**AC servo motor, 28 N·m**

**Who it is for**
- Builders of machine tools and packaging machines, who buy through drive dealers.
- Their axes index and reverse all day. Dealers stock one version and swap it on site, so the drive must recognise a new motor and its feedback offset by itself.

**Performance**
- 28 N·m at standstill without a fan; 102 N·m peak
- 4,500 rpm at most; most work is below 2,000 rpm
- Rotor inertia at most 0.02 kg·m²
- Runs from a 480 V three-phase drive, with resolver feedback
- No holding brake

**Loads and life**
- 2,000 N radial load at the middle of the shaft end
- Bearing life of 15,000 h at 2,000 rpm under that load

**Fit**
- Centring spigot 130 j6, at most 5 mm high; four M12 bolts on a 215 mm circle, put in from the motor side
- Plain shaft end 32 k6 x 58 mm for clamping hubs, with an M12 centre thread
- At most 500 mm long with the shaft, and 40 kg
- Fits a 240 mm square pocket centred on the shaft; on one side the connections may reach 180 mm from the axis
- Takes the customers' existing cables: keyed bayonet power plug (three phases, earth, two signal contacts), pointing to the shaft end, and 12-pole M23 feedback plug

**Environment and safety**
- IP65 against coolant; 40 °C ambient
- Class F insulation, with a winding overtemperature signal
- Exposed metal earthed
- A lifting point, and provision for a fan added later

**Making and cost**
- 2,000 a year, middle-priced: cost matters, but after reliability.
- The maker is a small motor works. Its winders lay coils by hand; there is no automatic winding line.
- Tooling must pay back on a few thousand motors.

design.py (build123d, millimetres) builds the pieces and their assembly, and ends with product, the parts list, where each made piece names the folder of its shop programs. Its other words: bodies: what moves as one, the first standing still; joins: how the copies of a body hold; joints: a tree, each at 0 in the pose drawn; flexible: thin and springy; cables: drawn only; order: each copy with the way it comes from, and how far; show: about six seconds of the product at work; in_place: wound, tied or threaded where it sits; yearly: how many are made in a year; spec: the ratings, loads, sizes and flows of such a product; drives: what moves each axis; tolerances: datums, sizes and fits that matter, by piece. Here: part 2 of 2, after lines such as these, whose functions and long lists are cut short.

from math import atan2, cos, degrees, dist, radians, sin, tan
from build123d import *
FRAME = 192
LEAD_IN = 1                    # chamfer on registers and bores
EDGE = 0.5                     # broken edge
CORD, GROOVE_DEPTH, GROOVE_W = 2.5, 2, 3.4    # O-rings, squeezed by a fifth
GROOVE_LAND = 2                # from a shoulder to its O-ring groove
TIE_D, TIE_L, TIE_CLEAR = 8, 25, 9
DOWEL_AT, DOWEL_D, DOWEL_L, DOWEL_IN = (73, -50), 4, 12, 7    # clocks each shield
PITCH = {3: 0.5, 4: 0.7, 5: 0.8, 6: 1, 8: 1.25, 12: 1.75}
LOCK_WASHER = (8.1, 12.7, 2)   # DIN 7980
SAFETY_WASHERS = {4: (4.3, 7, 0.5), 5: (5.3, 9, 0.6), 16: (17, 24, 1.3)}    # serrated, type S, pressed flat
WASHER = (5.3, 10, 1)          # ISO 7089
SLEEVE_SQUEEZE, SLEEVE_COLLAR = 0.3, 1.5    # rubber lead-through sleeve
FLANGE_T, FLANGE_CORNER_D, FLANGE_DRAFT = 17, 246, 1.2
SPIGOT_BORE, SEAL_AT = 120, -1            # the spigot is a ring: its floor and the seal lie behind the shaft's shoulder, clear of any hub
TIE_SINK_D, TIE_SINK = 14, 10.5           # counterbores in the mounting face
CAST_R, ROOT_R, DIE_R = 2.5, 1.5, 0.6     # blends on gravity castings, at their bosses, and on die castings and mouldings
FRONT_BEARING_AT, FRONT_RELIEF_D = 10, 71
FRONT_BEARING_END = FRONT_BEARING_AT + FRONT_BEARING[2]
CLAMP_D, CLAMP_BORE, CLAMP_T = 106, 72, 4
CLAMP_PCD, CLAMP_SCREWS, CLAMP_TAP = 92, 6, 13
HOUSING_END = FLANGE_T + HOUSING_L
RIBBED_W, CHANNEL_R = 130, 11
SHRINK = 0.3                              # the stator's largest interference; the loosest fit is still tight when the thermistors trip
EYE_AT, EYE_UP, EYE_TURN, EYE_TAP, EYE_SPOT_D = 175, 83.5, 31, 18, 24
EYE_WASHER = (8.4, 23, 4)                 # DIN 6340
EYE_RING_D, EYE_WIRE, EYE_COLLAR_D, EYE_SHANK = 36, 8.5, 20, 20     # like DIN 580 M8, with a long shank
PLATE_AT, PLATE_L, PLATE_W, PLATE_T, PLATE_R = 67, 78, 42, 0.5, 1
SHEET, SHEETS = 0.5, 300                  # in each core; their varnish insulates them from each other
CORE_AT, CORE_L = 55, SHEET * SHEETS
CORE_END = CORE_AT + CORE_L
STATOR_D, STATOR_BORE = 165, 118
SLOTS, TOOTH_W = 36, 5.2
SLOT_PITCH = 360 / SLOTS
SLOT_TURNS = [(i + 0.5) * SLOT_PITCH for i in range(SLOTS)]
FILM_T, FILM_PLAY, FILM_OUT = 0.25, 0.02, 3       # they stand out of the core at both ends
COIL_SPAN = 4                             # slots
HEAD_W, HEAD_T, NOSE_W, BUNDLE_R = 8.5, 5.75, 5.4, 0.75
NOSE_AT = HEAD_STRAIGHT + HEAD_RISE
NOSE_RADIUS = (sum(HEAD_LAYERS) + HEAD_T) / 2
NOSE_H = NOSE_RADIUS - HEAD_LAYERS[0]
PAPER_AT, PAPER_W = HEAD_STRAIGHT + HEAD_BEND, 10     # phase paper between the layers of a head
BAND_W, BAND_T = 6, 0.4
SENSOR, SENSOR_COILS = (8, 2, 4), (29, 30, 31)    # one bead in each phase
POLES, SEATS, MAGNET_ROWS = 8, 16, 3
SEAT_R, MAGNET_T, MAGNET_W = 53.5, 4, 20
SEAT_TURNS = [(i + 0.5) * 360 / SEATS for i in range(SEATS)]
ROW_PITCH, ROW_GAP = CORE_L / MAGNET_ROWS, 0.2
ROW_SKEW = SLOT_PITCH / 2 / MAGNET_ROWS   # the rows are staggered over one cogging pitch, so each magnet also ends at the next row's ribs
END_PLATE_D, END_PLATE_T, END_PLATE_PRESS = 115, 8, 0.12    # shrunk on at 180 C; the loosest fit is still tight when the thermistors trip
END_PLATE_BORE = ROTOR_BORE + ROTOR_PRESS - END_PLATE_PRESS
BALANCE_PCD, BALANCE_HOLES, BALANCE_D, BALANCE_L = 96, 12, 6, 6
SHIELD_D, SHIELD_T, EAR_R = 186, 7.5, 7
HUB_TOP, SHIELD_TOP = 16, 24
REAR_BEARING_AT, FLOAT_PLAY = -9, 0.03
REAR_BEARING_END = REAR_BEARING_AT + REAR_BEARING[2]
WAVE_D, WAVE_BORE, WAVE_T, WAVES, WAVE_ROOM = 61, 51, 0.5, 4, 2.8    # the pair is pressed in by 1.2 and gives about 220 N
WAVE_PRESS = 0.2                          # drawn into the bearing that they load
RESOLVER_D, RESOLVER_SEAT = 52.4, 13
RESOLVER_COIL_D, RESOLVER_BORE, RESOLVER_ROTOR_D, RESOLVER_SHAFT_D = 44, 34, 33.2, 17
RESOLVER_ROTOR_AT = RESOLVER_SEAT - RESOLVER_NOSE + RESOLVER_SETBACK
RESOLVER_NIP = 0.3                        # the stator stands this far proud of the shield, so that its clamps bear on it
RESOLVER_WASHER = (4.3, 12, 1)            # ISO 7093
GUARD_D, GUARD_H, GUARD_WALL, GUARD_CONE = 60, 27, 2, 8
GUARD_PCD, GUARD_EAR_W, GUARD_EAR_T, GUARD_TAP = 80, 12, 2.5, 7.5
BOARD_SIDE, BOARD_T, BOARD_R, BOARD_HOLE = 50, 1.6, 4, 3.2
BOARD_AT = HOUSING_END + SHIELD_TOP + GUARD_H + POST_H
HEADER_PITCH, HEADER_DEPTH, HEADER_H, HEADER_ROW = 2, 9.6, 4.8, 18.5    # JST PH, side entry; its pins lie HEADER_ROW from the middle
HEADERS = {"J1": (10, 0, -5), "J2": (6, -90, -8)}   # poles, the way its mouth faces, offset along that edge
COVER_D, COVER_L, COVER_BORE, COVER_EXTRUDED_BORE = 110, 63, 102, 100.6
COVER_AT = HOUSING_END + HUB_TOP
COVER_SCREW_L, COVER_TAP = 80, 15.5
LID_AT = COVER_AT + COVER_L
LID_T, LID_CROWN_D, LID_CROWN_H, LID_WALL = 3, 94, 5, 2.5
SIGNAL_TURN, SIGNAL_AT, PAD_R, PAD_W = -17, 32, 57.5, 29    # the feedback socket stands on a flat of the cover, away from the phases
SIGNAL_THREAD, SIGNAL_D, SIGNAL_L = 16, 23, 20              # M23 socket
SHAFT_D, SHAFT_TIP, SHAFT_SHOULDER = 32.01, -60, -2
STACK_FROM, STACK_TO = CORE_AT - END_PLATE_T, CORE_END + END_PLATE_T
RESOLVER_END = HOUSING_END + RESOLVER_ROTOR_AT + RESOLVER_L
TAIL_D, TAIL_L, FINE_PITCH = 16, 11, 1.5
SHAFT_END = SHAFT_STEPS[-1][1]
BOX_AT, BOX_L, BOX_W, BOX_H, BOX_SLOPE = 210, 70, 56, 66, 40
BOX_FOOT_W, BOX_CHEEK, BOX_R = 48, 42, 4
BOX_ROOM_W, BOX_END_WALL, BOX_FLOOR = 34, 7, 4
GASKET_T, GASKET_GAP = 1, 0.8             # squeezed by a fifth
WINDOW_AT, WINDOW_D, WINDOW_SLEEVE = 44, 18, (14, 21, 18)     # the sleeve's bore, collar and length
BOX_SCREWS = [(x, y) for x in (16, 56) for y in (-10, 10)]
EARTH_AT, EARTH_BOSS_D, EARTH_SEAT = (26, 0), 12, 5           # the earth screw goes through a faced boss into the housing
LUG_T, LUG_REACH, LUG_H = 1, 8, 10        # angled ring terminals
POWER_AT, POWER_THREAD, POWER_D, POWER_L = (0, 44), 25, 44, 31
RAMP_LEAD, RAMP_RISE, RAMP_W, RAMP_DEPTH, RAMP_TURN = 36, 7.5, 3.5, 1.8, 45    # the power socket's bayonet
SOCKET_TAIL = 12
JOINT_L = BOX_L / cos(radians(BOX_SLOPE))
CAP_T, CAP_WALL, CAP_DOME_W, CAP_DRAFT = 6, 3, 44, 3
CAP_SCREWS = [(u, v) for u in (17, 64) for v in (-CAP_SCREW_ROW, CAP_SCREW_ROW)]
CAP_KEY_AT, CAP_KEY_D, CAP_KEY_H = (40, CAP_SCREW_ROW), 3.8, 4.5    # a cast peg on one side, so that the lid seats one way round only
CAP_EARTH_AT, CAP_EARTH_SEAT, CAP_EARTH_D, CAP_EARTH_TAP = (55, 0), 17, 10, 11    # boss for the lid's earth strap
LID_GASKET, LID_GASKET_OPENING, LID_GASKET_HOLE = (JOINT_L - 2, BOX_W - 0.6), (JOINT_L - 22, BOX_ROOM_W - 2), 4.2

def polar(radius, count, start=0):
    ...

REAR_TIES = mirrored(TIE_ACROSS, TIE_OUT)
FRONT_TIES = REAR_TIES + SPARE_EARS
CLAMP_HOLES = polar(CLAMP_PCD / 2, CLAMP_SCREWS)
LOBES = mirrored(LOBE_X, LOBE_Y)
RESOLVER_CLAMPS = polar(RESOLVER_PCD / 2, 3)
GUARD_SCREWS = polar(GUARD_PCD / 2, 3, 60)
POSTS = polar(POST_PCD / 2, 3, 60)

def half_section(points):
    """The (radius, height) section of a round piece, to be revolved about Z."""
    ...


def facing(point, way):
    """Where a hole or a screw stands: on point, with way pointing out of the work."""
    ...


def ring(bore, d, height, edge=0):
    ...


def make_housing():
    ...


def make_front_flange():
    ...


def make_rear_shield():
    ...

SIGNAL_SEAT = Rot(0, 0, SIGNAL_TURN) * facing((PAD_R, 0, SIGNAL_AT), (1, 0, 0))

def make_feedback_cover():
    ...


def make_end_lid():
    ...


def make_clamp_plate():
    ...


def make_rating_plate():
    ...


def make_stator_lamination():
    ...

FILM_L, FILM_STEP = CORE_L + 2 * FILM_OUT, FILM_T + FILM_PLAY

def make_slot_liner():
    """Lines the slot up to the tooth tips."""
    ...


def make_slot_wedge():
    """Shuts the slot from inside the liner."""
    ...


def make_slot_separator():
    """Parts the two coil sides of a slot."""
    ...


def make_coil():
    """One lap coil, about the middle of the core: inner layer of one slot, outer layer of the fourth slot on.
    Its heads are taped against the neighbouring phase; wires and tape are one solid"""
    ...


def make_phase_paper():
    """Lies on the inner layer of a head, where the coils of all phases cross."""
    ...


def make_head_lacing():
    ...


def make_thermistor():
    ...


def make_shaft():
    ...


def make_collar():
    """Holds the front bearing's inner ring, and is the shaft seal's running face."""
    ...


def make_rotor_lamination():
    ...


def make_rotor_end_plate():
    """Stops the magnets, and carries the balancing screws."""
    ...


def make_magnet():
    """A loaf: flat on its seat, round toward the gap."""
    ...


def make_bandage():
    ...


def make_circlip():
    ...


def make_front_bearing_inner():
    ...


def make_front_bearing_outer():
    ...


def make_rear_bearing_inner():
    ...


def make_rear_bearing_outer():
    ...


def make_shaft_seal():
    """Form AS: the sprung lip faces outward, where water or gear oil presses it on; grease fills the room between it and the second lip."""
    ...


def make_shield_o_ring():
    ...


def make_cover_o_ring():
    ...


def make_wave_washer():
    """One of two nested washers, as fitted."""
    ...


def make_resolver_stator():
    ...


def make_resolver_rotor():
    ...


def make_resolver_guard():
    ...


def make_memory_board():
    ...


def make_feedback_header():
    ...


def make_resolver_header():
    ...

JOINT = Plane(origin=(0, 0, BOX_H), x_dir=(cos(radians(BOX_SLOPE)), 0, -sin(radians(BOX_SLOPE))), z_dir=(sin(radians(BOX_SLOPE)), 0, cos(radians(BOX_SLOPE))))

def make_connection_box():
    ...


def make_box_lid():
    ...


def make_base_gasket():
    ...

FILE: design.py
def make_lid_gasket():
    with BuildPart() as gasket:
        with BuildSketch():
            with Locations((JOINT_L / 2, 0)):
                RectangleRounded(*LID_GASKET, BOX_R)
                RectangleRounded(*LID_GASKET_OPENING, BOX_R, mode=Mode.SUBTRACT)
            with Locations(*CAP_SCREWS, CAP_KEY_AT):
                Circle(LID_GASKET_HOLE / 2, mode=Mode.SUBTRACT)
        extrude(amount=GASKET_T)
    return gasket.part


def make_power_socket():
    """Bayonet socket: three phases, earth and two pins for the thermistors; its seal lies under its shoulder, at z = 0."""
    r, floor = POWER_D / 2, POWER_L - 18
    with BuildPart() as socket:
        revolve(half_section([(0, -SOCKET_TAIL), (POWER_THREAD / 2, -SOCKET_TAIL, LEAD_IN), (POWER_THREAD / 2, 0), (r, 0, EDGE), (r, POWER_L - 11), (r - 1.2, POWER_L - 9), (r - 1.2, POWER_L - 6.5),
                              (r, POWER_L - 5), (r, POWER_L, EDGE), (r - 4, POWER_L), (r - 4, floor), (0, floor)]), Axis.Z)
        # three bayonet ramps
        with BuildLine() as ramp:
            Helix(RAMP_LEAD, RAMP_RISE + RAMP_W, r, center=(0, 0, POWER_L - RAMP_RISE))
        with BuildSketch(Plane(origin=ramp.line @ 0, x_dir=(1, 0, 0), z_dir=ramp.line % 0)):
            Rectangle(2 * RAMP_DEPTH, RAMP_W)
        groove = sweep(path=ramp.line, is_frenet=True, mode=Mode.PRIVATE)
        with PolarLocations(0, 3, RAMP_TURN):
            add(groove, mode=Mode.SUBTRACT)
        # pins and key
        with BuildSketch(Plane.XY.offset(floor)):
            with PolarLocations(9, 4, 45):
                Circle(1.8)
            with PolarLocations(12, 2):
                Circle(0.8)
            with Locations((0, r - 4.5)):
                Rectangle(3, 2)
        extrude(amount=13)
    return socket.part


def make_feedback_socket():
    """M23 signal socket with twelve pins."""
    r, floor = SIGNAL_D / 2, SIGNAL_L - 10
    with BuildPart() as socket:
        revolve(half_section([(0, -SOCKET_TAIL), (SIGNAL_THREAD / 2, -SOCKET_TAIL, LEAD_IN), (SIGNAL_THREAD / 2, 0), (r, 0), (r, SIGNAL_L, EDGE), (r - 2, SIGNAL_L), (r - 2, floor), (0, floor)]), Axis.Z)
        with BuildSketch():
            RegularPolygon(r + 0.5, 6, major_radius=False)
        extrude(amount=5)
        with BuildSketch(Plane.XY.offset(floor)):
            with Locations(polar(6.5, 9) + polar(2.5, 3)):
                Circle(0.5)
            with Locations((0, r - 2.2)):
                Rectangle(2, 1.4)
        extrude(amount=7)
    return socket.part


def sleeve(hole, bore, collar, length):
    """A rubber lead-through, as it is before it is pushed in; its collar lies on z = 0."""
    r = (hole + SLEEVE_SQUEEZE) / 2
    with BuildPart() as part:
        revolve(half_section([(bore / 2, -length), (r, -length, EDGE), (r, 0), (collar / 2, 0), (collar / 2, SLEEVE_COLLAR), (bore / 2, SLEEVE_COLLAR, -EDGE)]), Axis.Z)
    return part.part


def make_window_sleeve():
    return sleeve(WINDOW_D, *WINDOW_SLEEVE)


def make_earth_lug():
    """A ring terminal whose barrel stands upright."""
    with BuildPart() as lug:
        with BuildSketch():
            Circle(5)
            Rectangle(LUG_REACH, 5, align=(Align.MIN, Align.CENTER))
            Circle(5.3 / 2, mode=Mode.SUBTRACT)
        extrude(amount=LUG_T)
        with BuildSketch():
            with Locations((LUG_REACH, 0)):
                Circle(2.7)
        extrude(amount=LUG_H)
    return lug.part


# ================================================================ standard parts
def make_lifting_eye():
    r, wire = EYE_RING_D / 2, EYE_WIRE / 2
    with BuildPart() as eye:
        revolve(half_section([(0, -EYE_SHANK), (4, -EYE_SHANK, 0.6), (4, 0), (EYE_COLLAR_D / 2, 0), (EYE_COLLAR_D / 2, 2.5, -1), (wire - 1, 7), (0, 7)]), Axis.Z)
        with Locations(Location((0, 0, r + 0.3), (90, 0, 90))):
            Torus(r - wire, wire)
        fillet(eye.edges().filter_by(GeomType.BSPLINE), CAST_R)
    return eye.part


def shank(d, length):
    return [(0, -length), (d / 2, -length, round(0.12 * d, 2)), (d / 2, 0)]


def cap_screw(d, length):
    """ISO 4762."""
    head, key = {4: (7, 3), 5: (8.5, 4), 8: (13, 6)}[d]
    with BuildPart() as screw:
        revolve(half_section([*shank(d, length), (head / 2, 0), (head / 2, d, 0.08 * d), (0, d)]), Axis.Z)
        with BuildSketch(Plane.XY.offset(d)):
            RegularPolygon(key / 2, 6, major_radius=False)
        extrude(amount=-0.55 * d, mode=Mode.SUBTRACT)
    return screw.part


def pan_screw(d, length, head, height, point=0):
    """A pan head with a cross recess."""
    tip = [(0, -length), (0.1 * d, -length), (d / 2, point - length), (d / 2, 0)] if point else shank(d, length)
    with BuildPart() as screw:
        revolve(half_section([*tip, (head / 2, 0), (head / 2, height, -0.55 * height), (0, height)]), Axis.Z)
        with BuildSketch(Plane.XY.offset(height)):
            Rectangle(d, 0.22 * d)
            Rectangle(0.22 * d, d)
        extrude(amount=-0.55 * height, mode=Mode.SUBTRACT)
    return screw.part


def make_shield_screw():
    return cap_screw(TIE_D, TIE_L)


def make_clamp_screw():
    return cap_screw(5, 16)


def make_box_screw():
    return cap_screw(5, 12)


def make_earth_screw():
    return cap_screw(5, 16)


def make_resolver_screw():
    return cap_screw(4, 8)


def make_cover_screw():
    return pan_screw(4, COVER_SCREW_L, 8, 3.1)


def make_guard_screw():
    return pan_screw(3, 8, 5.6, 2.4)


def make_board_screw():
    return pan_screw(2.9, 9.5, 5.5, 2.4, point=2.3)


def make_lid_screw():
    """ISO 10642 M4 x 16; the origin lies in the top of its head."""
    with BuildPart() as screw:
        revolve(half_section([*shank(4, 16)[:2], (2, -2.48), (4.48, 0), (0, 0)]), Axis.Z)
        with BuildSketch():
            RegularPolygon(2.5 / 2, 6, major_radius=False)
        extrude(amount=-1.8, mode=Mode.SUBTRACT)
    return screw.part


def make_balancing_screw():
    """ISO 4026; the origin lies in its top face."""
    with BuildPart() as screw:
        revolve(half_section([*shank(BALANCE_D, BALANCE_L), (0, 0)]), Axis.Z)
        with BuildSketch():
            RegularPolygon(3 / 2, 6, major_radius=False)
        extrude(amount=-2.3, mode=Mode.SUBTRACT)
    return screw.part


def make_resolver_nut():
    with BuildPart() as nut:
        with BuildSketch():
            RegularPolygon(24 / 2, 6, major_radius=False)
        extrude(amount=8)
        revolve(half_section([(TAIL_D / 2, 0), (12, 0), (14, 1.5), (14, 6.5), (12, 8), (TAIL_D / 2, 8)]), Axis.Z, mode=Mode.INTERSECT)
    return nut.part


def dowel_pin(d, length):
    """ISO 2338."""
    with BuildPart() as pin:
        Cylinder(d / 2, length, align=(Align.CENTER, Align.CENTER, Align.MIN))
        chamfer(pin.edges().filter_by(GeomType.CIRCLE), d / 10)
    return pin.part


def make_dowel():
    return dowel_pin(DOWEL_D, DOWEL_L)


def make_washer():
    return ring(*WASHER)


def make_safety_washer():
    return ring(*SAFETY_WASHERS[5])


def make_small_safety_washer():
    return ring(*SAFETY_WASHERS[4])


def make_nut_safety_washer():
    return ring(*SAFETY_WASHERS[TAIL_D])


def make_lock_washer():
    return ring(*LOCK_WASHER)


def make_eye_washer():
    return ring(*EYE_WASHER)


def make_resolver_clamp():
    return ring(*RESOLVER_WASHER)


# ================================================================ places in the product
AXIS_HEIGHT = FRAME / 2
MOTOR = Location(Plane(origin=(0, 0, AXIS_HEIGHT), x_dir=(0, 1, 0), z_dir=(1, 0, 0)))
BOX = Location(Plane(origin=(BOX_AT, FRAME / 2, AXIS_HEIGHT), x_dir=(1, 0, 0), z_dir=(0, 1, 0)))
CAP = BOX * JOINT.location * Pos(0, 0, GASKET_GAP)
EYE = MOTOR * Location(Plane(origin=(-RIBBED_W / 2, EYE_UP, EYE_AT), x_dir=(0, 0, 1), z_dir=(-1, 0, 0)))
GASKET_SUNK = (GASKET_T + GASKET_GAP) / 2
O_RING_AT = GROOVE_LAND + GROOVE_W / 2
SHIELD_FACE = HOUSING_END + SHIELD_TOP
NOSE_END = CORE_END + NOSE_AT
EARTH = BOX * Pos(*EARTH_AT, EARTH_SEAT)
CAP_EARTH = CAP * Pos(*CAP_EARTH_AT, CAP_EARTH_SEAT) * Rot(180, 0, 0)
LUGS = (EARTH * Rot(0, 0, 90), EARTH * Pos(0, 0, LUG_T) * Rot(0, 0, -90), CAP_EARTH * Rot(0, 0, 90))    # the socket's earth, then both ends of the lid's strap
EARTH_STACKS = (EARTH * Pos(0, 0, 2 * LUG_T), CAP_EARTH * Pos(0, 0, LUG_T))
RESOLVER_FACE = SHIELD_FACE + RESOLVER_NIP


def at(station, place=(0, 0), turn=0):
    return MOTOR * Pos(*place, station) * Rot(0, 0, turn)


def reversed_at(station, place=(0, 0), turn=0):
    """The same, with the piece's Z pointing to the front."""
    return at(station, place, turn) * Rot(180, 0, 0)


def header_at(name):
    _, way, offset = HEADERS[name]
    return at(BOARD_AT + BOARD_T, turn=way) * Pos(HEADER_ROW, offset)


def sensor_at(coil):
    return at(NOSE_END + NOSE_H / 2, turn=SLOT_TURNS[coil]) * Pos(NOSE_RADIUS, (NOSE_W + SENSOR[1]) / 2)


def row_turn(row):
    return (row - MAGNET_ROWS // 2) * ROW_SKEW


if __name__ == "__main__":
    stator_sheet, rotor_sheet, magnet = make_stator_lamination(), make_rotor_lamination(), make_magnet()
    liner, separator, wedge, coil = make_slot_liner(), make_slot_separator(), make_slot_wedge(), make_coil()
    paper, lacing, thermistor = make_phase_paper(), make_head_lacing(), make_thermistor()
    end_plate, wave_washer, shield_o_ring, cover_o_ring = make_rotor_end_plate(), make_wave_washer(), make_shield_o_ring(), make_cover_o_ring()
    shield_screw, clamp_screw, box_screw, lid_screw = make_shield_screw(), make_clamp_screw(), make_box_screw(), make_lid_screw()
    resolver_screw, cover_screw, guard_screw, board_screw = make_resolver_screw(), make_cover_screw(), make_guard_screw(), make_board_screw()
    lock_washer, safety_washer, small_safety_washer, resolver_clamp = make_lock_washer(), make_safety_washer(), make_small_safety_washer(), make_resolver_clamp()
    dowel, washer, lug, balancing_screw = make_dowel(), make_washer(), make_earth_lug(), make_balancing_screw()
    assembly = Compound(children=[
        at(FLANGE_T) * make_housing(),  # Housing-1
        at(0) * make_front_flange(),  # Front flange-1
        at(HOUSING_END) * make_rear_shield(),  # Rear shield-1
        at(COVER_AT) * make_feedback_cover(),  # Feedback cover-1
        at(LID_AT) * make_end_lid(),  # End lid-1
        Pos(PLATE_AT, 0, FRAME) * make_rating_plate(),  # Rating plate-1
        EYE * make_eye_washer(),  # Eye washer-1
        EYE * Pos(0, 0, EYE_WASHER[2]) * Rot(0, 0, EYE_TURN) * make_lifting_eye(),  # Lifting eye-1
        *[at(CORE_AT + i * SHEET) * stator_sheet for i in range(SHEETS)],  # Stator lamination
        *[at(CORE_AT - FILM_OUT, turn=a) * liner for a in SLOT_TURNS],  # Slot liner
        *[at(CORE_AT + CORE_L / 2, turn=a) * coil for a in SLOT_TURNS],  # Stator coil
        *[at(CORE_AT - FILM_OUT, turn=a) * separator for a in SLOT_TURNS],  # Slot separator
        *[at(CORE_AT - FILM_OUT, turn=a) * wedge for a in SLOT_TURNS],  # Slot wedge
        *[at(s) * paper for s in (CORE_AT - PAPER_AT - PAPER_W, CORE_END + PAPER_AT)],  # Phase paper
        *[at(s - BAND_W / 2) * lacing for s in (CORE_AT - NOSE_AT, NOSE_END)],  # Head lacing
        *[sensor_at(i) * thermistor for i in SENSOR_COILS],  # Thermistor
        at(0) * make_shaft(),  # Shaft-1
        *[at(s) * end_plate for s in (STACK_FROM, CORE_END)],  # Rotor end plate
        *[side(s, p) * balancing_screw for side, s in ((reversed_at, STACK_FROM), (at, STACK_TO)) for p in polar(BALANCE_PCD / 2, 2)],  # Balancing screw
        *[at(CORE_AT + i * SHEET, turn=row_turn(i * MAGNET_ROWS // SHEETS)) * rotor_sheet for i in range(SHEETS)],  # Rotor lamination
        *[at(CORE_AT + ROW_GAP / 2 + row * ROW_PITCH, turn=a + row_turn(row)) * Pos(SEAT_R, 0) * magnet for row in range(MAGNET_ROWS) for a in SEAT_TURNS],  # Rotor magnet
        at(CORE_AT) * make_bandage(),  # Bandage-1
        at(FRONT_BEARING_AT) * make_front_bearing_inner(),  # Front bearing inner-1
        at(FRONT_BEARING_AT) * make_front_bearing_outer(),  # Front bearing outer-1
        at(FRONT_BEARING_END) * make_clamp_plate(),  # Clamp plate-1
        *[at(FRONT_BEARING_END + CLAMP_T, p) * safety_washer for p in CLAMP_HOLES],  # Safety washer
        *[at(FRONT_BEARING_END + CLAMP_T + SAFETY_WASHERS[5][2], p) * clamp_screw for p in CLAMP_HOLES],  # Clamp screw
        at(SHAFT_SHOULDER) * make_collar(),  # Collar-1
        at(SEAL_AT) * make_shaft_seal(),  # Shaft seal-1
        at(HOUSING_END + REAR_BEARING_AT) * make_rear_bearing_inner(),  # Rear bearing inner-1
        at(HOUSING_END + REAR_BEARING_AT) * make_rear_bearing_outer(),  # Rear bearing outer-1
        at(HOUSING_END + REAR_BEARING_END) * make_circlip(),  # Circlip-1
        *[at(HOUSING_END + REAR_BEARING_END - WAVE_PRESS + i * WAVE_T) * wave_washer for i in range(2)],  # Wave washer
        *[at(s) * shield_o_ring for s in (FLANGE_T + O_RING_AT, HOUSING_END - O_RING_AT)],  # Shield O-ring
        *[at(s) * cover_o_ring for s in (COVER_AT + O_RING_AT, LID_AT - O_RING_AT)],  # Cover O-ring
        *[at(s, DOWEL_AT) * dowel for s in (FLANGE_T + DOWEL_IN - DOWEL_L, HOUSING_END - DOWEL_IN)],  # Dowel
        *[reversed_at(TIE_SINK, p) * lock_washer for p in FRONT_TIES],  # Lock washer
        *[reversed_at(TIE_SINK - LOCK_WASHER[2], p) * shield_screw for p in FRONT_TIES],  # Shield screw
        *[at(HOUSING_END + SHIELD_T, p) * lock_washer for p in REAR_TIES],  # Lock washer
        *[at(HOUSING_END + SHIELD_T + LOCK_WASHER[2], p) * shield_screw for p in REAR_TIES],  # Shield screw
        at(HOUSING_END + RESOLVER_SEAT) * make_resolver_stator(),  # Resolver stator-1
        at(HOUSING_END + RESOLVER_ROTOR_AT) * make_resolver_rotor(),  # Resolver rotor-1
        at(RESOLVER_END) * make_nut_safety_washer(),  # Nut safety washer-1
        at(RESOLVER_END + SAFETY_WASHERS[TAIL_D][2]) * make_resolver_nut(),  # Resolver nut-1
        *[at(RESOLVER_FACE, p) * resolver_clamp for p in RESOLVER_CLAMPS],  # Resolver clamp
        *[at(RESOLVER_FACE + RESOLVER_WASHER[2], p) * small_safety_washer for p in RESOLVER_CLAMPS],  # Small safety washer
        *[at(RESOLVER_FACE + RESOLVER_WASHER[2] + SAFETY_WASHERS[4][2], p) * resolver_screw for p in RESOLVER_CLAMPS],  # Resolver screw
        at(SHIELD_FACE) * make_resolver_guard(),  # Resolver guard-1
        *[at(SHIELD_FACE + GUARD_EAR_T, p) * guard_screw for p in GUARD_SCREWS],  # Guard screw
        at(BOARD_AT) * make_memory_board(),  # Memory board-1
        *[at(BOARD_AT + BOARD_T, p) * board_screw for p in POSTS],  # Board screw
        header_at("J1") * make_feedback_header(),  # Feedback header-1
        header_at("J2") * make_resolver_header(),  # Resolver header-1
        at(COVER_AT) * SIGNAL_SEAT * make_feedback_socket(),  # Feedback socket-1
        *[at(LID_AT + LID_T, p) * cover_screw for p in LOBES],  # Cover screw
        BOX * Pos(0, 0, GASKET_GAP - GASKET_SUNK) * make_base_gasket(),  # Base gasket-1
        BOX * make_connection_box(),  # Connection box-1
        *[BOX * Pos(x, y, BOX_FLOOR) * safety_washer for x, y in BOX_SCREWS],  # Safety washer
        *[BOX * Pos(x, y, BOX_FLOOR + SAFETY_WASHERS[5][2]) * box_screw for x, y in BOX_SCREWS],  # Box screw
        BOX * Pos(WINDOW_AT, 0, BOX_FLOOR) * make_window_sleeve(),  # Window sleeve-1
        BOX * facing((0, *POWER_AT), (-1, 0, 0)) * make_power_socket(),  # Power socket-1
        *[place * lug for place in LUGS],  # Earth lug
        *[place * washer for place in EARTH_STACKS],  # Washer
        *[place * Pos(0, 0, WASHER[2]) * safety_washer for place in EARTH_STACKS],  # Safety washer
        EARTH_STACKS[0] * Pos(0, 0, WASHER[2] + SAFETY_WASHERS[5][2]) * make_earth_screw(),  # Earth screw-1
        EARTH_STACKS[1] * Pos(0, 0, WASHER[2] + SAFETY_WASHERS[5][2]) * box_screw,  # Box screw-5
        CAP * Pos(0, 0, -GASKET_SUNK) * make_lid_gasket(),  # Lid gasket-1
        CAP * make_box_lid(),  # Box lid-1
        *[CAP * Pos(u, v, CAP_T - 0.02) * lid_screw for u, v in CAP_SCREWS],  # Lid screw
    ])


# ================================================================ the product
def copies(name, count, first=1):
    return [f"{name}-{i}" for i in range(first, first + count)]


def made(name, material, finish, **more):
    return {name: {"folder": name.lower().replace(" ", "_"), "material": material, "finish": finish, **more}}


def thread(d, pitch, start, end, male):
    return {"male": male, "d": d, "pitch": pitch, "from": [0, 0, start], "to": [0, 0, end]}


def point(place):
    return [round(v, 2) for v in place.position]


def cable(d, finish, *stations):
    """A lead on the frame, through (x, y, station, way) in the motor's own axes."""
    return {"d": d, "finish": finish, "through": [["frame", point(at(s, (x, y))), [way[2], way[0], way[1]]] for x, y, s, way in stations]}


def in_box(x, y, z, way):
    """A station of a lead, from a point and a way in the box's axes."""
    return FRAME / 2 + z, -y, BOX_AT + x, (way[2], -way[1], way[0])


def on(place, way):
    """A station of a lead at a place in the product."""
    return place.position.Y, place.position.Z - AXIS_HEIGHT, place.position.X, way


def around(radius, turn, station, outward, round_, back):
    """A station of a lead at a radius and an angle, with its way in the same terms."""
    way = Vector(outward, round_, back).rotate(Axis.Z, turn)
    return *polar(radius, 1, turn)[0], station, tuple(round(v, 3) for v in way)


def phase_coils(first):
    """The twelve coils of a phase, in the order of the wire; every second belt of 60 electrical degrees is wound the other way."""
    def belt(coil):
        return int((coil * SLOT_PITCH * POLES / 2 + 30) // 60) % 3
    return [coil for coil in range(first, first + SLOTS) if belt(coil) == belt(first)]


def link(a, b, inward):
    """The sleeved winding wire from the nose of one coil to that of another, laced onto the rear head."""
    def station(coil, radius, height, rise):
        angle = radians(SLOT_TURNS[0] + coil * SLOT_PITCH)
        return radius * cos(angle), radius * sin(angle), HEAD_END + height, (round(-sin(angle), 3), round(cos(angle), 3), 0.9 * rise)
    span = b - a
    return cable(2.4, "#e6d8b0 plastic", station(a, NOSE_RADIUS, 0, 1), station((a + b) / 2, NOSE_RADIUS - (inward if span > 1 else 0), 2.4 * span, 0), station(b, NOSE_RADIUS, 0, -1))


def put(names, way, travel):
    return {"put": names if isinstance(names, list) else [names], "from": [round(v, 4) for v in way], "travel": travel}


BLACK = "#26262a paint"
FRONT, REAR, BOX_SIDE, EYE_SIDE, TOP = (-1, 0, 0), (1, 0, 0), (0, 1, 0), (0, -1, 0), (0, 0, 1)
CAP_SIDE = (sin(radians(BOX_SLOPE)), cos(radians(BOX_SLOPE)), 0)
STATOR_SHEETS, ROTOR_SHEETS = copies("Stator lamination", SHEETS), copies("Rotor lamination", SHEETS)
LINERS, COILS, SEPARATORS, WEDGES = (copies(name, SLOTS) for name in ("Slot liner", "Stator coil", "Slot separator", "Slot wedge"))
MAGNETS, THERMISTORS = copies("Rotor magnet", SEATS * MAGNET_ROWS), copies("Thermistor", len(SENSOR_COILS))
FRONT_BEARING_NAME = "sealed deep-groove ball bearing 6208-2RS C3, 40 x 80 x 18"
REAR_BEARING_NAME = "sealed deep-groove ball bearing 6206-2RS C3, 30 x 62 x 16"
RESOLVER_NAME = "frameless resolver, size 21, 7 V 10 kHz, ratio 0.5"

OUT, IN, BACK, AHEAD = (1, 0, 0), (-1, 0, 0), (0, 0, 1), (0, 0, -1)
UP, DOWN = (0, 0, 1), (0, 0, -1)          # in the box
WINDOW = BOX_AT + WINDOW_AT
NOSES = polar(NOSE_RADIUS, SLOTS, SLOT_TURNS[0])
PHASE_STARTS = (-1, 0, 1)
STAR = sorted(phase_coils(first)[-1] for first in PHASE_STARTS)
HEAD_END = NOSE_END + NOSE_H
HEADER_MOUTH, HEADER_MIDDLE = HEADER_ROW + HEADER_DEPTH - 1.3, BOARD_AT + BOARD_T + HEADER_H / 2
LUG_ENDS = [place * Pos(LUG_REACH, 0, LUG_H) for place in LUGS]
SENSOR_ENDS = [sensor_at(coil) * Pos(0, 0, SENSOR[2] / 2) for coil in SENSOR_COILS]
SIGNAL_STATION = COVER_AT + SIGNAL_AT


def to_socket(y, along, pin):
    """The way of a lead through the window, this far across and along from its middle, to its pin of the power socket."""
    return (FRAME / 2 - 10, y, WINDOW + along, OUT), (FRAME / 2 + 8, y, WINDOW + along, OUT), in_box(SOCKET_TAIL, -pin[0], POWER_AT[1] + pin[1], (-1, 0, 0))


def flat_lead(finish, tail, pins):
    """A lead from the feedback socket to J1; tail and pins say how far from their middles it ends."""
    turn, reach = SIGNAL_TURN + degrees(tail / (PAD_R - SOCKET_TAIL)), COVER_BORE / 2 - 5
    end = HEADERS["J1"][2] + pins
    return cable(1.2, finish, around(PAD_R - SOCKET_TAIL, turn, SIGNAL_STATION, -1, 0, 0), around(GUARD_D / 2 + 6, turn, SIGNAL_STATION + 5, 0, 0, 1),
                 (reach, end, HEADER_MIDDLE, (0.3, 0, 1)), (reach - 5, end, HEADER_MIDDLE + 6, IN), (HEADER_MOUTH, end, HEADER_MIDDLE, IN))


product = {
    "name": "AC servo motor, frame 112, 28 N m",
    "yearly": 2000,
    "pieces": {
        **made("Housing", "aluminium 6063-T6", BLACK),
        **made("Front flange", "aluminium A356", BLACK),
        **made("Rear shield", "aluminium A356", BLACK),
        **made("Feedback cover", "aluminium 6063-T6", BLACK),
        **made("End lid", "aluminium A380", BLACK),
        **made("Connection box", "aluminium A356", BLACK),
        **made("Box lid", "aluminium A380", BLACK),
        **made("Base gasket", "rubber NBR", "black rubber"),
        **made("Lid gasket", "rubber NBR", "black rubber"),
        **made("Rating plate", "aluminium 5052-H32", "#0e0e14 paint"),
        **made("Stator lamination", "electrical steel M400-50A", "steel"),
        **made("Slot liner", "PET", "#ece4cc plastic", flexible=True),
        **made("Shaft", "steel C45", "steel"),
        **made("Rotor lamination", "electrical steel M400-50A", "steel"),
        **made("Rotor end plate", "aluminium 6061-T6", "aluminium"),
        **made("Collar", "steel C45", "steel"),
        **made("Clamp plate", "structural steel S355", "zinc steel"),
        **made("Resolver guard", "PA6-GF30 V0", "#d8d4c8 plastic"),
        **made("Memory board", "FR4", "green"),
        "Stator coil": {"bought": "enamelled copper winding wire 0.75 mm, grade 2, class 200, six strands in hand", "material": "copper", "finish": "copper", "grams": 72},
        "Slot separator": {"bought": "preformed U slot separator of class F polyester laminate (DMD) 0.25, 6.5 wide, 156 long", "material": "PET", "finish": "#ece4cc plastic", "grams": 0.6, "flexible": True},
        "Slot wedge": {"bought": "preformed U slot closure of class F polyester laminate (DMD) 0.25, 5.5 wide, 156 long", "material": "PET", "finish": "#ece4cc plastic", "grams": 0.6, "flexible": True},
        "Phase paper": {"bought": "class F polyester laminate tape (DMD) 10 x 0.25", "material": "PET", "finish": "#ece4cc plastic", "grams": 1.5, "flexible": True},
        "Head lacing": {"bought": "polyester lacing tape 6 mm", "material": "fabric", "finish": "#e6d8b0 plastic", "grams": 2},
        "Thermistor": {"bought": "bead of a triple PTC winding thermistor 145 C, DIN 44082", "finish": "white plastic", "grams": 0.2},
        "Rotor magnet": {"bought": "NdFeB loaf magnet N38UH (180 C), 49.8 x 20 x 4, nickel plated, unmagnetised", "finish": "nickel", "grams": 27.5},
        "Bandage": {"bought": "resin-impregnated glass banding tape 0.35 mm, two layers", "material": "glass fibre", "finish": "#b9b27a plastic", "grams": 70},
        "Balancing screw": {"bought": "ISO4026 M6x6"},
        "Front bearing inner": {"bought": FRONT_BEARING_NAME, "finish": "steel", "grams": 140},
        "Front bearing outer": {"bought": FRONT_BEARING_NAME, "finish": "steel", "grams": 230},
        "Rear bearing inner": {"bought": REAR_BEARING_NAME, "finish": "steel", "grams": 75},
        "Rear bearing outer": {"bought": REAR_BEARING_NAME, "finish": "steel", "grams": 125},
        "Circlip": {"bought": "circlip DIN 471 30 x 1.5", "material": "spring steel", "finish": "blackened steel", "grams": 4, "flexible": True},
        "Wave washer": {"bought": "wave spring washer for bearing 6206, 61 x 51 x 0.5, four waves, free height 3.5", "material": "spring steel", "finish": "blackened steel", "grams": 3.5, "flexible": True},
        "Shaft seal": {"bought": "two-lip radial shaft seal DIN 3760 AS 48 x 62 x 8 FKM, packed with grease", "material": "rubber FKM", "finish": "#5a3426 rubber", "grams": 18},
        "Shield O-ring": {"bought": "ORING 162x2.5", "material": "rubber NBR"},
        "Cover O-ring": {"bought": "ORING 98x2.5", "material": "rubber NBR"},
        "Resolver stator": {"bought": RESOLVER_NAME, "finish": "steel", "grams": 150},
        "Resolver rotor": {"bought": RESOLVER_NAME, "finish": "copper", "grams": 100},
        "Resolver nut": {"bought": "ISO4035 M16x1.5"},
        "Resolver clamp": {"bought": "large washer ISO 7093 M4", "material": "steel", "finish": "zinc steel", "grams": 0.8},
        "Feedback header": {"bought": "JST PH header S10B-PH-K with keyed plug, 10 poles, 2 A", "finish": "white plastic", "grams": 2},
        "Resolver header": {"bought": "JST PH header S6B-PH-K with keyed plug, 6 poles, 2 A", "finish": "white plastic", "grams": 1},
        "Power socket": {"bought": "keyed bayonet power socket, 3 phases, earth and 2 signal pins, 630 V 50 A, IP67, M25 x 1.5 with sealing ring", "material": "aluminium", "finish": BLACK, "grams": 130,
                         "threads": [thread(POWER_THREAD, FINE_PITCH, 0, -SOCKET_TAIL, True)]},
        "Feedback socket": {"bought": "keyed M23 signal socket, 12 poles, with flat leads, IP67, M16 x 1.5 with sealing ring", "material": "brass", "finish": "nickel", "grams": 45,
                            "threads": [thread(SIGNAL_THREAD, FINE_PITCH, 0, -SOCKET_TAIL, True)]},
        "Earth lug": {"bought": "angled crimp ring terminal, M5, for 4 to 6 mm2", "material": "copper", "finish": "tin", "grams": 2},
        "Lifting eye": {"bought": "lifting eye bolt M8 like DIN 580, with a long shank of 20", "material": "steel", "finish": "#4a4a50 paint", "grams": 58, "threads": [thread(8, PITCH[8], 0, -EYE_SHANK, True)]},
        "Eye washer": {"bought": "thick washer DIN 6340 M8", "material": "steel", "finish": "#4a4a50 paint", "grams": 11},
        "Lock washer": {"bought": "spring washer DIN 7980 M8", "material": "spring steel", "finish": "blackened steel", "grams": 1.2},
        "Safety washer": {"bought": "serrated safety washer S5, 5.3 x 9 x 0.6", "material": "spring steel", "finish": "zinc steel", "grams": 0.2},
        "Small safety washer": {"bought": "serrated safety washer S4, 4.3 x 7 x 0.5", "material": "spring steel", "finish": "zinc steel", "grams": 0.1},
        "Nut safety washer": {"bought": "serrated safety washer S16, 17 x 24 x 1.3", "material": "spring steel", "finish": "zinc steel", "grams": 2.3},
        "Window sleeve": {"bought": "lead-through grommet sleeve with collar, for a hole of 18, bore 14, 18 long", "material": "silicone", "finish": "black rubber", "grams": 2.5},
        "Washer": {"bought": "ISO7089 M5"},
        "Dowel": {"bought": "ISO2338 4x12"},
        "Shield screw": {"bought": "ISO4762 M8x25", "finish": "blackened steel"},
        "Clamp screw": {"bought": "ISO4762 M5x16"},
        "Box screw": {"bought": "ISO4762 M5x12", "finish": "zinc steel"},
        "Earth screw": {"bought": "ISO4762 M5x16", "finish": "zinc steel"},
        "Resolver screw": {"bought": "ISO4762 M4x8"},
        "Cover screw": {"bought": "pan head machine screw DIN 7985 M4 x 80", "material": "steel", "finish": "blackened steel", "grams": 7.5, "threads": [thread(4, PITCH[4], 0, -COVER_SCREW_L, True)]},
        "Guard screw": {"bought": "ISO7045 M3x8"},
        "Board screw": {"bought": "TAPPING 2.9x9.5"},
        "Lid screw": {"bought": "ISO10642 M4x16", "finish": "blackened steel"},
    },

    # the aluminium bores that hold by their shrink fit alone
    "tolerances": {
        "Housing": {"features": [{"at": [(STATOR_D - SHRINK) / 2, 0, CORE_AT - FLANGE_T + CORE_L / 2], "size": "H7"}]},
        "Rotor end plate": {"features": [{"at": [END_PLATE_BORE / 2, 0, END_PLATE_T / 2], "size": "H7"}]},
    },
    "bodies": {
        "frame": ["Housing-1"],
        "rotor": ["Shaft-1", *copies("Rotor end plate", 2), *copies("Balancing screw", 4), *ROTOR_SHEETS, *MAGNETS, "Bandage-1", "Front bearing inner-1", "Collar-1",
                  "Rear bearing inner-1", "Circlip-1", "Resolver rotor-1", "Nut safety washer-1", "Resolver nut-1"],
    },
    "joins": [
        # both stacks are baked together by their bonding varnish
        *[[a, b, "glue"] for stack in (STATOR_SHEETS, ROTOR_SHEETS) for a, b in zip(stack, stack[1:])],
        # the stator is shrunk into the housing at 150 C; the rotor core and its end plates are shrunk onto the shaft
        *[[sheet, "Housing-1", "press"] for sheet in STATOR_SHEETS],
        *[[part, "Shaft-1", "press"] for part in ROTOR_SHEETS + copies("Rotor end plate", 2)],
        # impregnating resin bonds films and coils to all that they touch, and a lacing holds every coil; each names one neighbour
        *[[liner, STATOR_SHEETS[SHEETS // 2], "glue"] for liner in LINERS],
        *[[coil, LINERS[(i + COIL_SPAN // 2) % SLOTS], "glue"] for i, coil in enumerate(COILS)],
        *[[film, liner, "glue"] for films in (SEPARATORS, WEDGES) for film, liner in zip(films, LINERS)],
        *[[band, COILS[0], "tie"] for band in copies("Phase paper", 2) + copies("Head lacing", 2)],
        *[[bead, COILS[i], "glue"] for bead, i in zip(THERMISTORS, SENSOR_COILS)],
        # a magnet is glued to all the sheets under it, and the bandage cures over all magnets; each names one neighbour
        *[[magnet, ROTOR_SHEETS[(2 * (i // SEATS) + 1) * SHEETS // (2 * MAGNET_ROWS)], "glue"] for i, magnet in enumerate(MAGNETS)],
        ["Bandage-1", MAGNETS[SEATS], "glue"],
        ["Front bearing inner-1", "Shaft-1", "press"],
        ["Rear bearing inner-1", "Shaft-1", "press"],
        ["Collar-1", "Shaft-1", "press"],
        ["Shaft seal-1", "Front flange-1", "press"],
        *[[dowel, "Housing-1", "press"] for dowel in copies("Dowel", 2)],
        *[[f"{name} header-1", "Memory board-1", "solder"] for name in ("Feedback", "Resolver")],
        ["Window sleeve-1", "Housing-1", "press"],
        ["Rating plate-1", "Housing-1", "glue"],
        # the sockets, the balancing screws and the screws of cover, guard and box lid are set with thread-locking compound, which has no join here
    ],
    "joints": [{"name": "shaft", "type": "hinge", "on": "frame", "moves": "rotor", "at": [0, 0, AXIS_HEIGHT], "axis": [1, 0, 0]}],
    # 4500 rpm is the rating plate's limit, not a lasting speed: 480 V gives the rated torque to about 3300 rpm, and beyond 4000 the drive weakens the field for short runs only
    "drives": [{"joint": "shaft", "by": ["Stator coil-1", "Rotor magnet-17"], "rated": 28, "peak": 102, "speed": 4500 * 6, "brake": False}],
    # Supply, all from the drive in its cabinet, which also holds the fuses, the emergency stop and the overtemperature trip:
    #   U, V, W: up to 480 V AC, 21.9 A crest at standstill, 99 A for moments; power socket -> three 4 mm2 leads -> twelve coils a phase in series -> star point
    #   PE: power socket -> 4 mm2 lead -> earth screw, through the box's floor into the housing -> 4 mm2 braid -> screw in the lid; earth seats and the box's base are bare metal
    #   thermistors: 2.5 V, 2 mA; the power socket's two small pins -> two sleeved leads -> three beads in series, one in each phase
    #   resolver: 7 V 10 kHz, 50 mA out, sine and cosine back; feedback socket on the cover -> six-core flat lead -> J1, J2 -> resolver stator
    #   data memory: 5 V, 10 mA, I2C; feedback socket -> four-core flat lead -> J1 -> EEPROM
    # no lead passes the rear shield; the winding's leads come through the window while the rear is open, and their contacts latch into the socket under the open lid
    "cables": [
        *[cable(3.6, colour, (*NOSES[nose], HEAD_END, BACK), *to_socket(y, along, pin))
          for nose, (colour, y, along, pin) in zip(PHASE_STARTS, (("brown rubber", -4, -1, (-5, 3)), ("black rubber", 0, 2, (0, 7)), ("grey rubber", 4, -1, (5, 3))))],
        *[link(a, b, inward) for coils, inward in zip(map(phase_coils, PHASE_STARTS), (11, -6, 4)) for a, b in zip(coils, coils[1:])],
        *[link(a, b, 0) for a, b in zip(STAR, STAR[1:])],
        cable(3.6, "#7fb52a rubber", on(LUG_ENDS[0], OUT), in_box(SOCKET_TAIL, 5, POWER_AT[1] - 5, (-1, 0, 0))),
        cable(1, "copper", on(LUG_ENDS[1], OUT), in_box(24, -11, 43, UP), in_box(29, -12, 48, (1, 0, 0)), in_box(34, -12, 43, DOWN), in_box(33, -12, 29, DOWN), in_box(38, -11, 25, (1, 0, 0)),
              on(LUG_ENDS[2], (round(CAP_SIDE[1], 3), 0, round(CAP_SIDE[0], 3)))),
        *[cable(1, "red rubber", on(a, BACK), on(b, AHEAD)) for a, b in zip(SENSOR_ENDS, SENSOR_ENDS[1:])],
        cable(1.2, "red rubber", on(SENSOR_ENDS[-1], BACK), around(NOSE_RADIUS + 3, -32, WINDOW, 0, 1, 0.5), around(NOSE_RADIUS + 3, -12, WINDOW + 4, 0.2, 1, 0), *to_socket(-3.5, 3.5, (-7, 7))),
        cable(1.2, "red rubber", on(SENSOR_ENDS[0], BACK), around(NOSE_RADIUS, -45, WINDOW + 4, 0, 1, 0.5), around(NOSE_RADIUS, -10, WINDOW + 9, 0.2, 1, 0), *to_socket(3.5, 3.5, (7, 7))),
        flat_lead("#e07020 rubber", -3, -4),
        flat_lead("#808088 rubber", 4, 6),
        cable(2.4, "blue rubber", (*polar(RESOLVER_COIL_D / 2, 3)[2], SHIELD_FACE + 8.3, (-0.5, -0.866, 0)), (*polar(GUARD_D / 2 + 2, 3)[2], SHIELD_FACE + 8.3, (-0.5, -0.866, 0)),
              (*polar(GUARD_D / 2 + 14, 3)[2], SHIELD_FACE + 22, BACK), (HEADERS["J2"][2], -HEADER_MOUTH, HEADER_MIDDLE, (0, 1, 0))),
    ],
    # preloads: shield screws 8 kN, clamp and box screws 3 kN, resolver screws 0.6 kN once the resolver is turned to its zero
    "order": [
        {"group": "stator", "steps": [
            {"put": STATOR_SHEETS[:1]},
            *[put(sheet, REAR, 5) for sheet in STATOR_SHEETS[1:]],
            put(LINERS, REAR, FILM_L),
            # each separator is laid on its outer coil side, and each wedge on the inner one, as the winding goes round
            *[{"put": [coil], "in_place": "wound"} for coil in COILS],
            {"put": SEPARATORS, "in_place": "threaded"},
            {"put": WEDGES, "in_place": "threaded"},
            {"put": copies("Phase paper", 2), "in_place": "threaded"},
            put(THERMISTORS, REAR, 10),
            {"put": copies("Head lacing", 2), "in_place": "tied"}]},
        {"group": "rotor core", "steps": [{"put": ROTOR_SHEETS[:1]}, *[put(sheet, REAR, 5) for sheet in ROTOR_SHEETS[1:]]]},
        {"group": "flange", "steps": [
            {"put": ["Front flange-1"]},
            put(["Front bearing outer-1", "Front bearing inner-1"], REAR, 25),
            put("Clamp plate-1", REAR, 10),
            put(copies("Safety washer", CLAMP_SCREWS), REAR, 10),
            put(copies("Clamp screw", CLAMP_SCREWS), REAR, 20),
            put("Shield O-ring-1", REAR, 15)]},
        {"group": "rotor", "steps": [
            {"put": ["Shaft-1"]},
            put("Rotor end plate-1", REAR, SHAFT_END - STACK_FROM + 5),
            put("@rotor core", REAR, SHAFT_END - CORE_AT + 5),
            put("Rotor end plate-2", REAR, SHAFT_END - CORE_END + 5),
            *[put(magnet, (0, *polar(1, 1, SEAT_TURNS[i % SEATS] + row_turn(i // SEATS))[0]), 10) for i, magnet in enumerate(MAGNETS)],
            {"put": ["Bandage-1"], "in_place": "wound"},
            # the cured rotor is magnetised, and balanced in two planes to G2.5 (33 g mm in each) by moving or adding these screws
            put(copies("Balancing screw", 2), FRONT, 10),
            put(copies("Balancing screw", 2, 3), REAR, 10),
            put("@flange", FRONT, 95),
            put("Collar-1", FRONT, 75),
            put("Shaft seal-1", FRONT, 70),
            put(["Rear bearing outer-1", "Rear bearing inner-1"], REAR, 60),
            put("Circlip-1", REAR, 45)]},
        {"group": "shield", "steps": [
            {"put": ["Rear shield-1"]},
            put("Wave washer-2", FRONT, 25),
            put("Wave washer-1", FRONT, 25),
            put("Shield O-ring-2", FRONT, 15),
            put("Cover O-ring-1", REAR, 15)]},
        {"group": "board", "steps": [{"put": ["Memory board-1"]}, put(["Feedback header-1", "Resolver header-1"], REAR, 10)]},
        {"group": "cover", "steps": [{"put": ["Feedback cover-1"]}, put("Feedback socket-1", (0, *polar(1, 1, SIGNAL_TURN)[0]), 20)]},
        {"group": "box", "steps": [{"put": ["Connection box-1"]}, put("Base gasket-1", EYE_SIDE, 10)]},
        {"group": "box lid", "steps": [
            {"put": ["Box lid-1"]},
            *[put(part, [-v for v in CAP_SIDE], 35) for part in ("Earth lug-3", "Washer-2", "Safety washer-12", "Box screw-5")]]},
        {"group": "lid", "steps": [{"put": ["End lid-1"]}, put("Cover O-ring-2", FRONT, 15)]},
        {"put": ["Housing-1"]},
        put("@stator", FRONT, HEAD_END),
        put("@box", BOX_SIDE, 10),
        put(copies("Safety washer", len(BOX_SCREWS), CLAMP_SCREWS + 1), BOX_SIDE, 70),
        put(copies("Box screw", len(BOX_SCREWS)), BOX_SIDE, 75),
        put("Window sleeve-1", BOX_SIDE, 70),
        put("Power socket-1", FRONT, 20),
        put("Lid gasket-1", CAP_SIDE, 10),
        *[put(part, BOX_SIDE, 70) for part in ("Earth lug-1", "Earth lug-2", "Washer-1", "Safety washer-11", "Earth screw-1")],
        put("@box lid", CAP_SIDE, 15),
        put(copies("Lid screw", len(CAP_SCREWS)), CAP_SIDE, 45),
        put("Dowel-1", FRONT, 15),
        put("Dowel-2", REAR, 15),
        put("@rotor", FRONT, SHAFT_END),
        put(copies("Lock washer", len(FRONT_TIES)), FRONT, 20),
        put(copies("Shield screw", len(FRONT_TIES)), FRONT, 40),
        put("@shield", REAR, 70),
        put(copies("Lock washer", len(REAR_TIES), len(FRONT_TIES) + 1), REAR, 10),
        put(copies("Shield screw", len(REAR_TIES), len(FRONT_TIES) + 1), REAR, 30),
        put(["Resolver stator-1", "Resolver rotor-1"], REAR, 40),
        put("Nut safety washer-1", REAR, 15),
        put("Resolver nut-1", REAR, 15),
        put(copies("Resolver clamp", 3), REAR, 25),
        put(copies("Small safety washer", 3), REAR, 25),
        put(copies("Resolver screw", 3), REAR, 30),
        put("Resolver guard-1", REAR, 30),
        put(copies("Guard screw", 3), REAR, 40),
        put("@board", REAR, 10),
        put(copies("Board screw", 3), REAR, 15),
        put("@cover", REAR, 60),
        put("@lid", REAR, 15),
        put(copies("Cover screw", len(LOBES)), REAR, 85),
        put("Eye washer-1", EYE_SIDE, 35),
        put("Lifting eye-1", EYE_SIDE, 55),
        put("Rating plate-1", TOP, 10),
    ],
    "show": [{"move": {"shaft": 90}, "seconds": 0.8}, {"move": {"shaft": 270}, "seconds": 1}, {"move": {"shaft": -180}, "seconds": 1.4}, {"move": {"shaft": 1080}, "seconds": 3, "steady": True}],
    "spec": {
        "grams": 35000, "size": [439, None, FRAME], "ip": 65, "volts": 480,
        "mates": [["Front flange-1", "PCD 215"]],
        "loads": [{"joint": "shaft", "newton_metres": 102},
                  {"on": "Shaft-1", "newtons": 2000, "way": [0, 0, -1], "at": [SHAFT_TIP / 2, 0, AXIS_HEIGHT]}],
    },
}
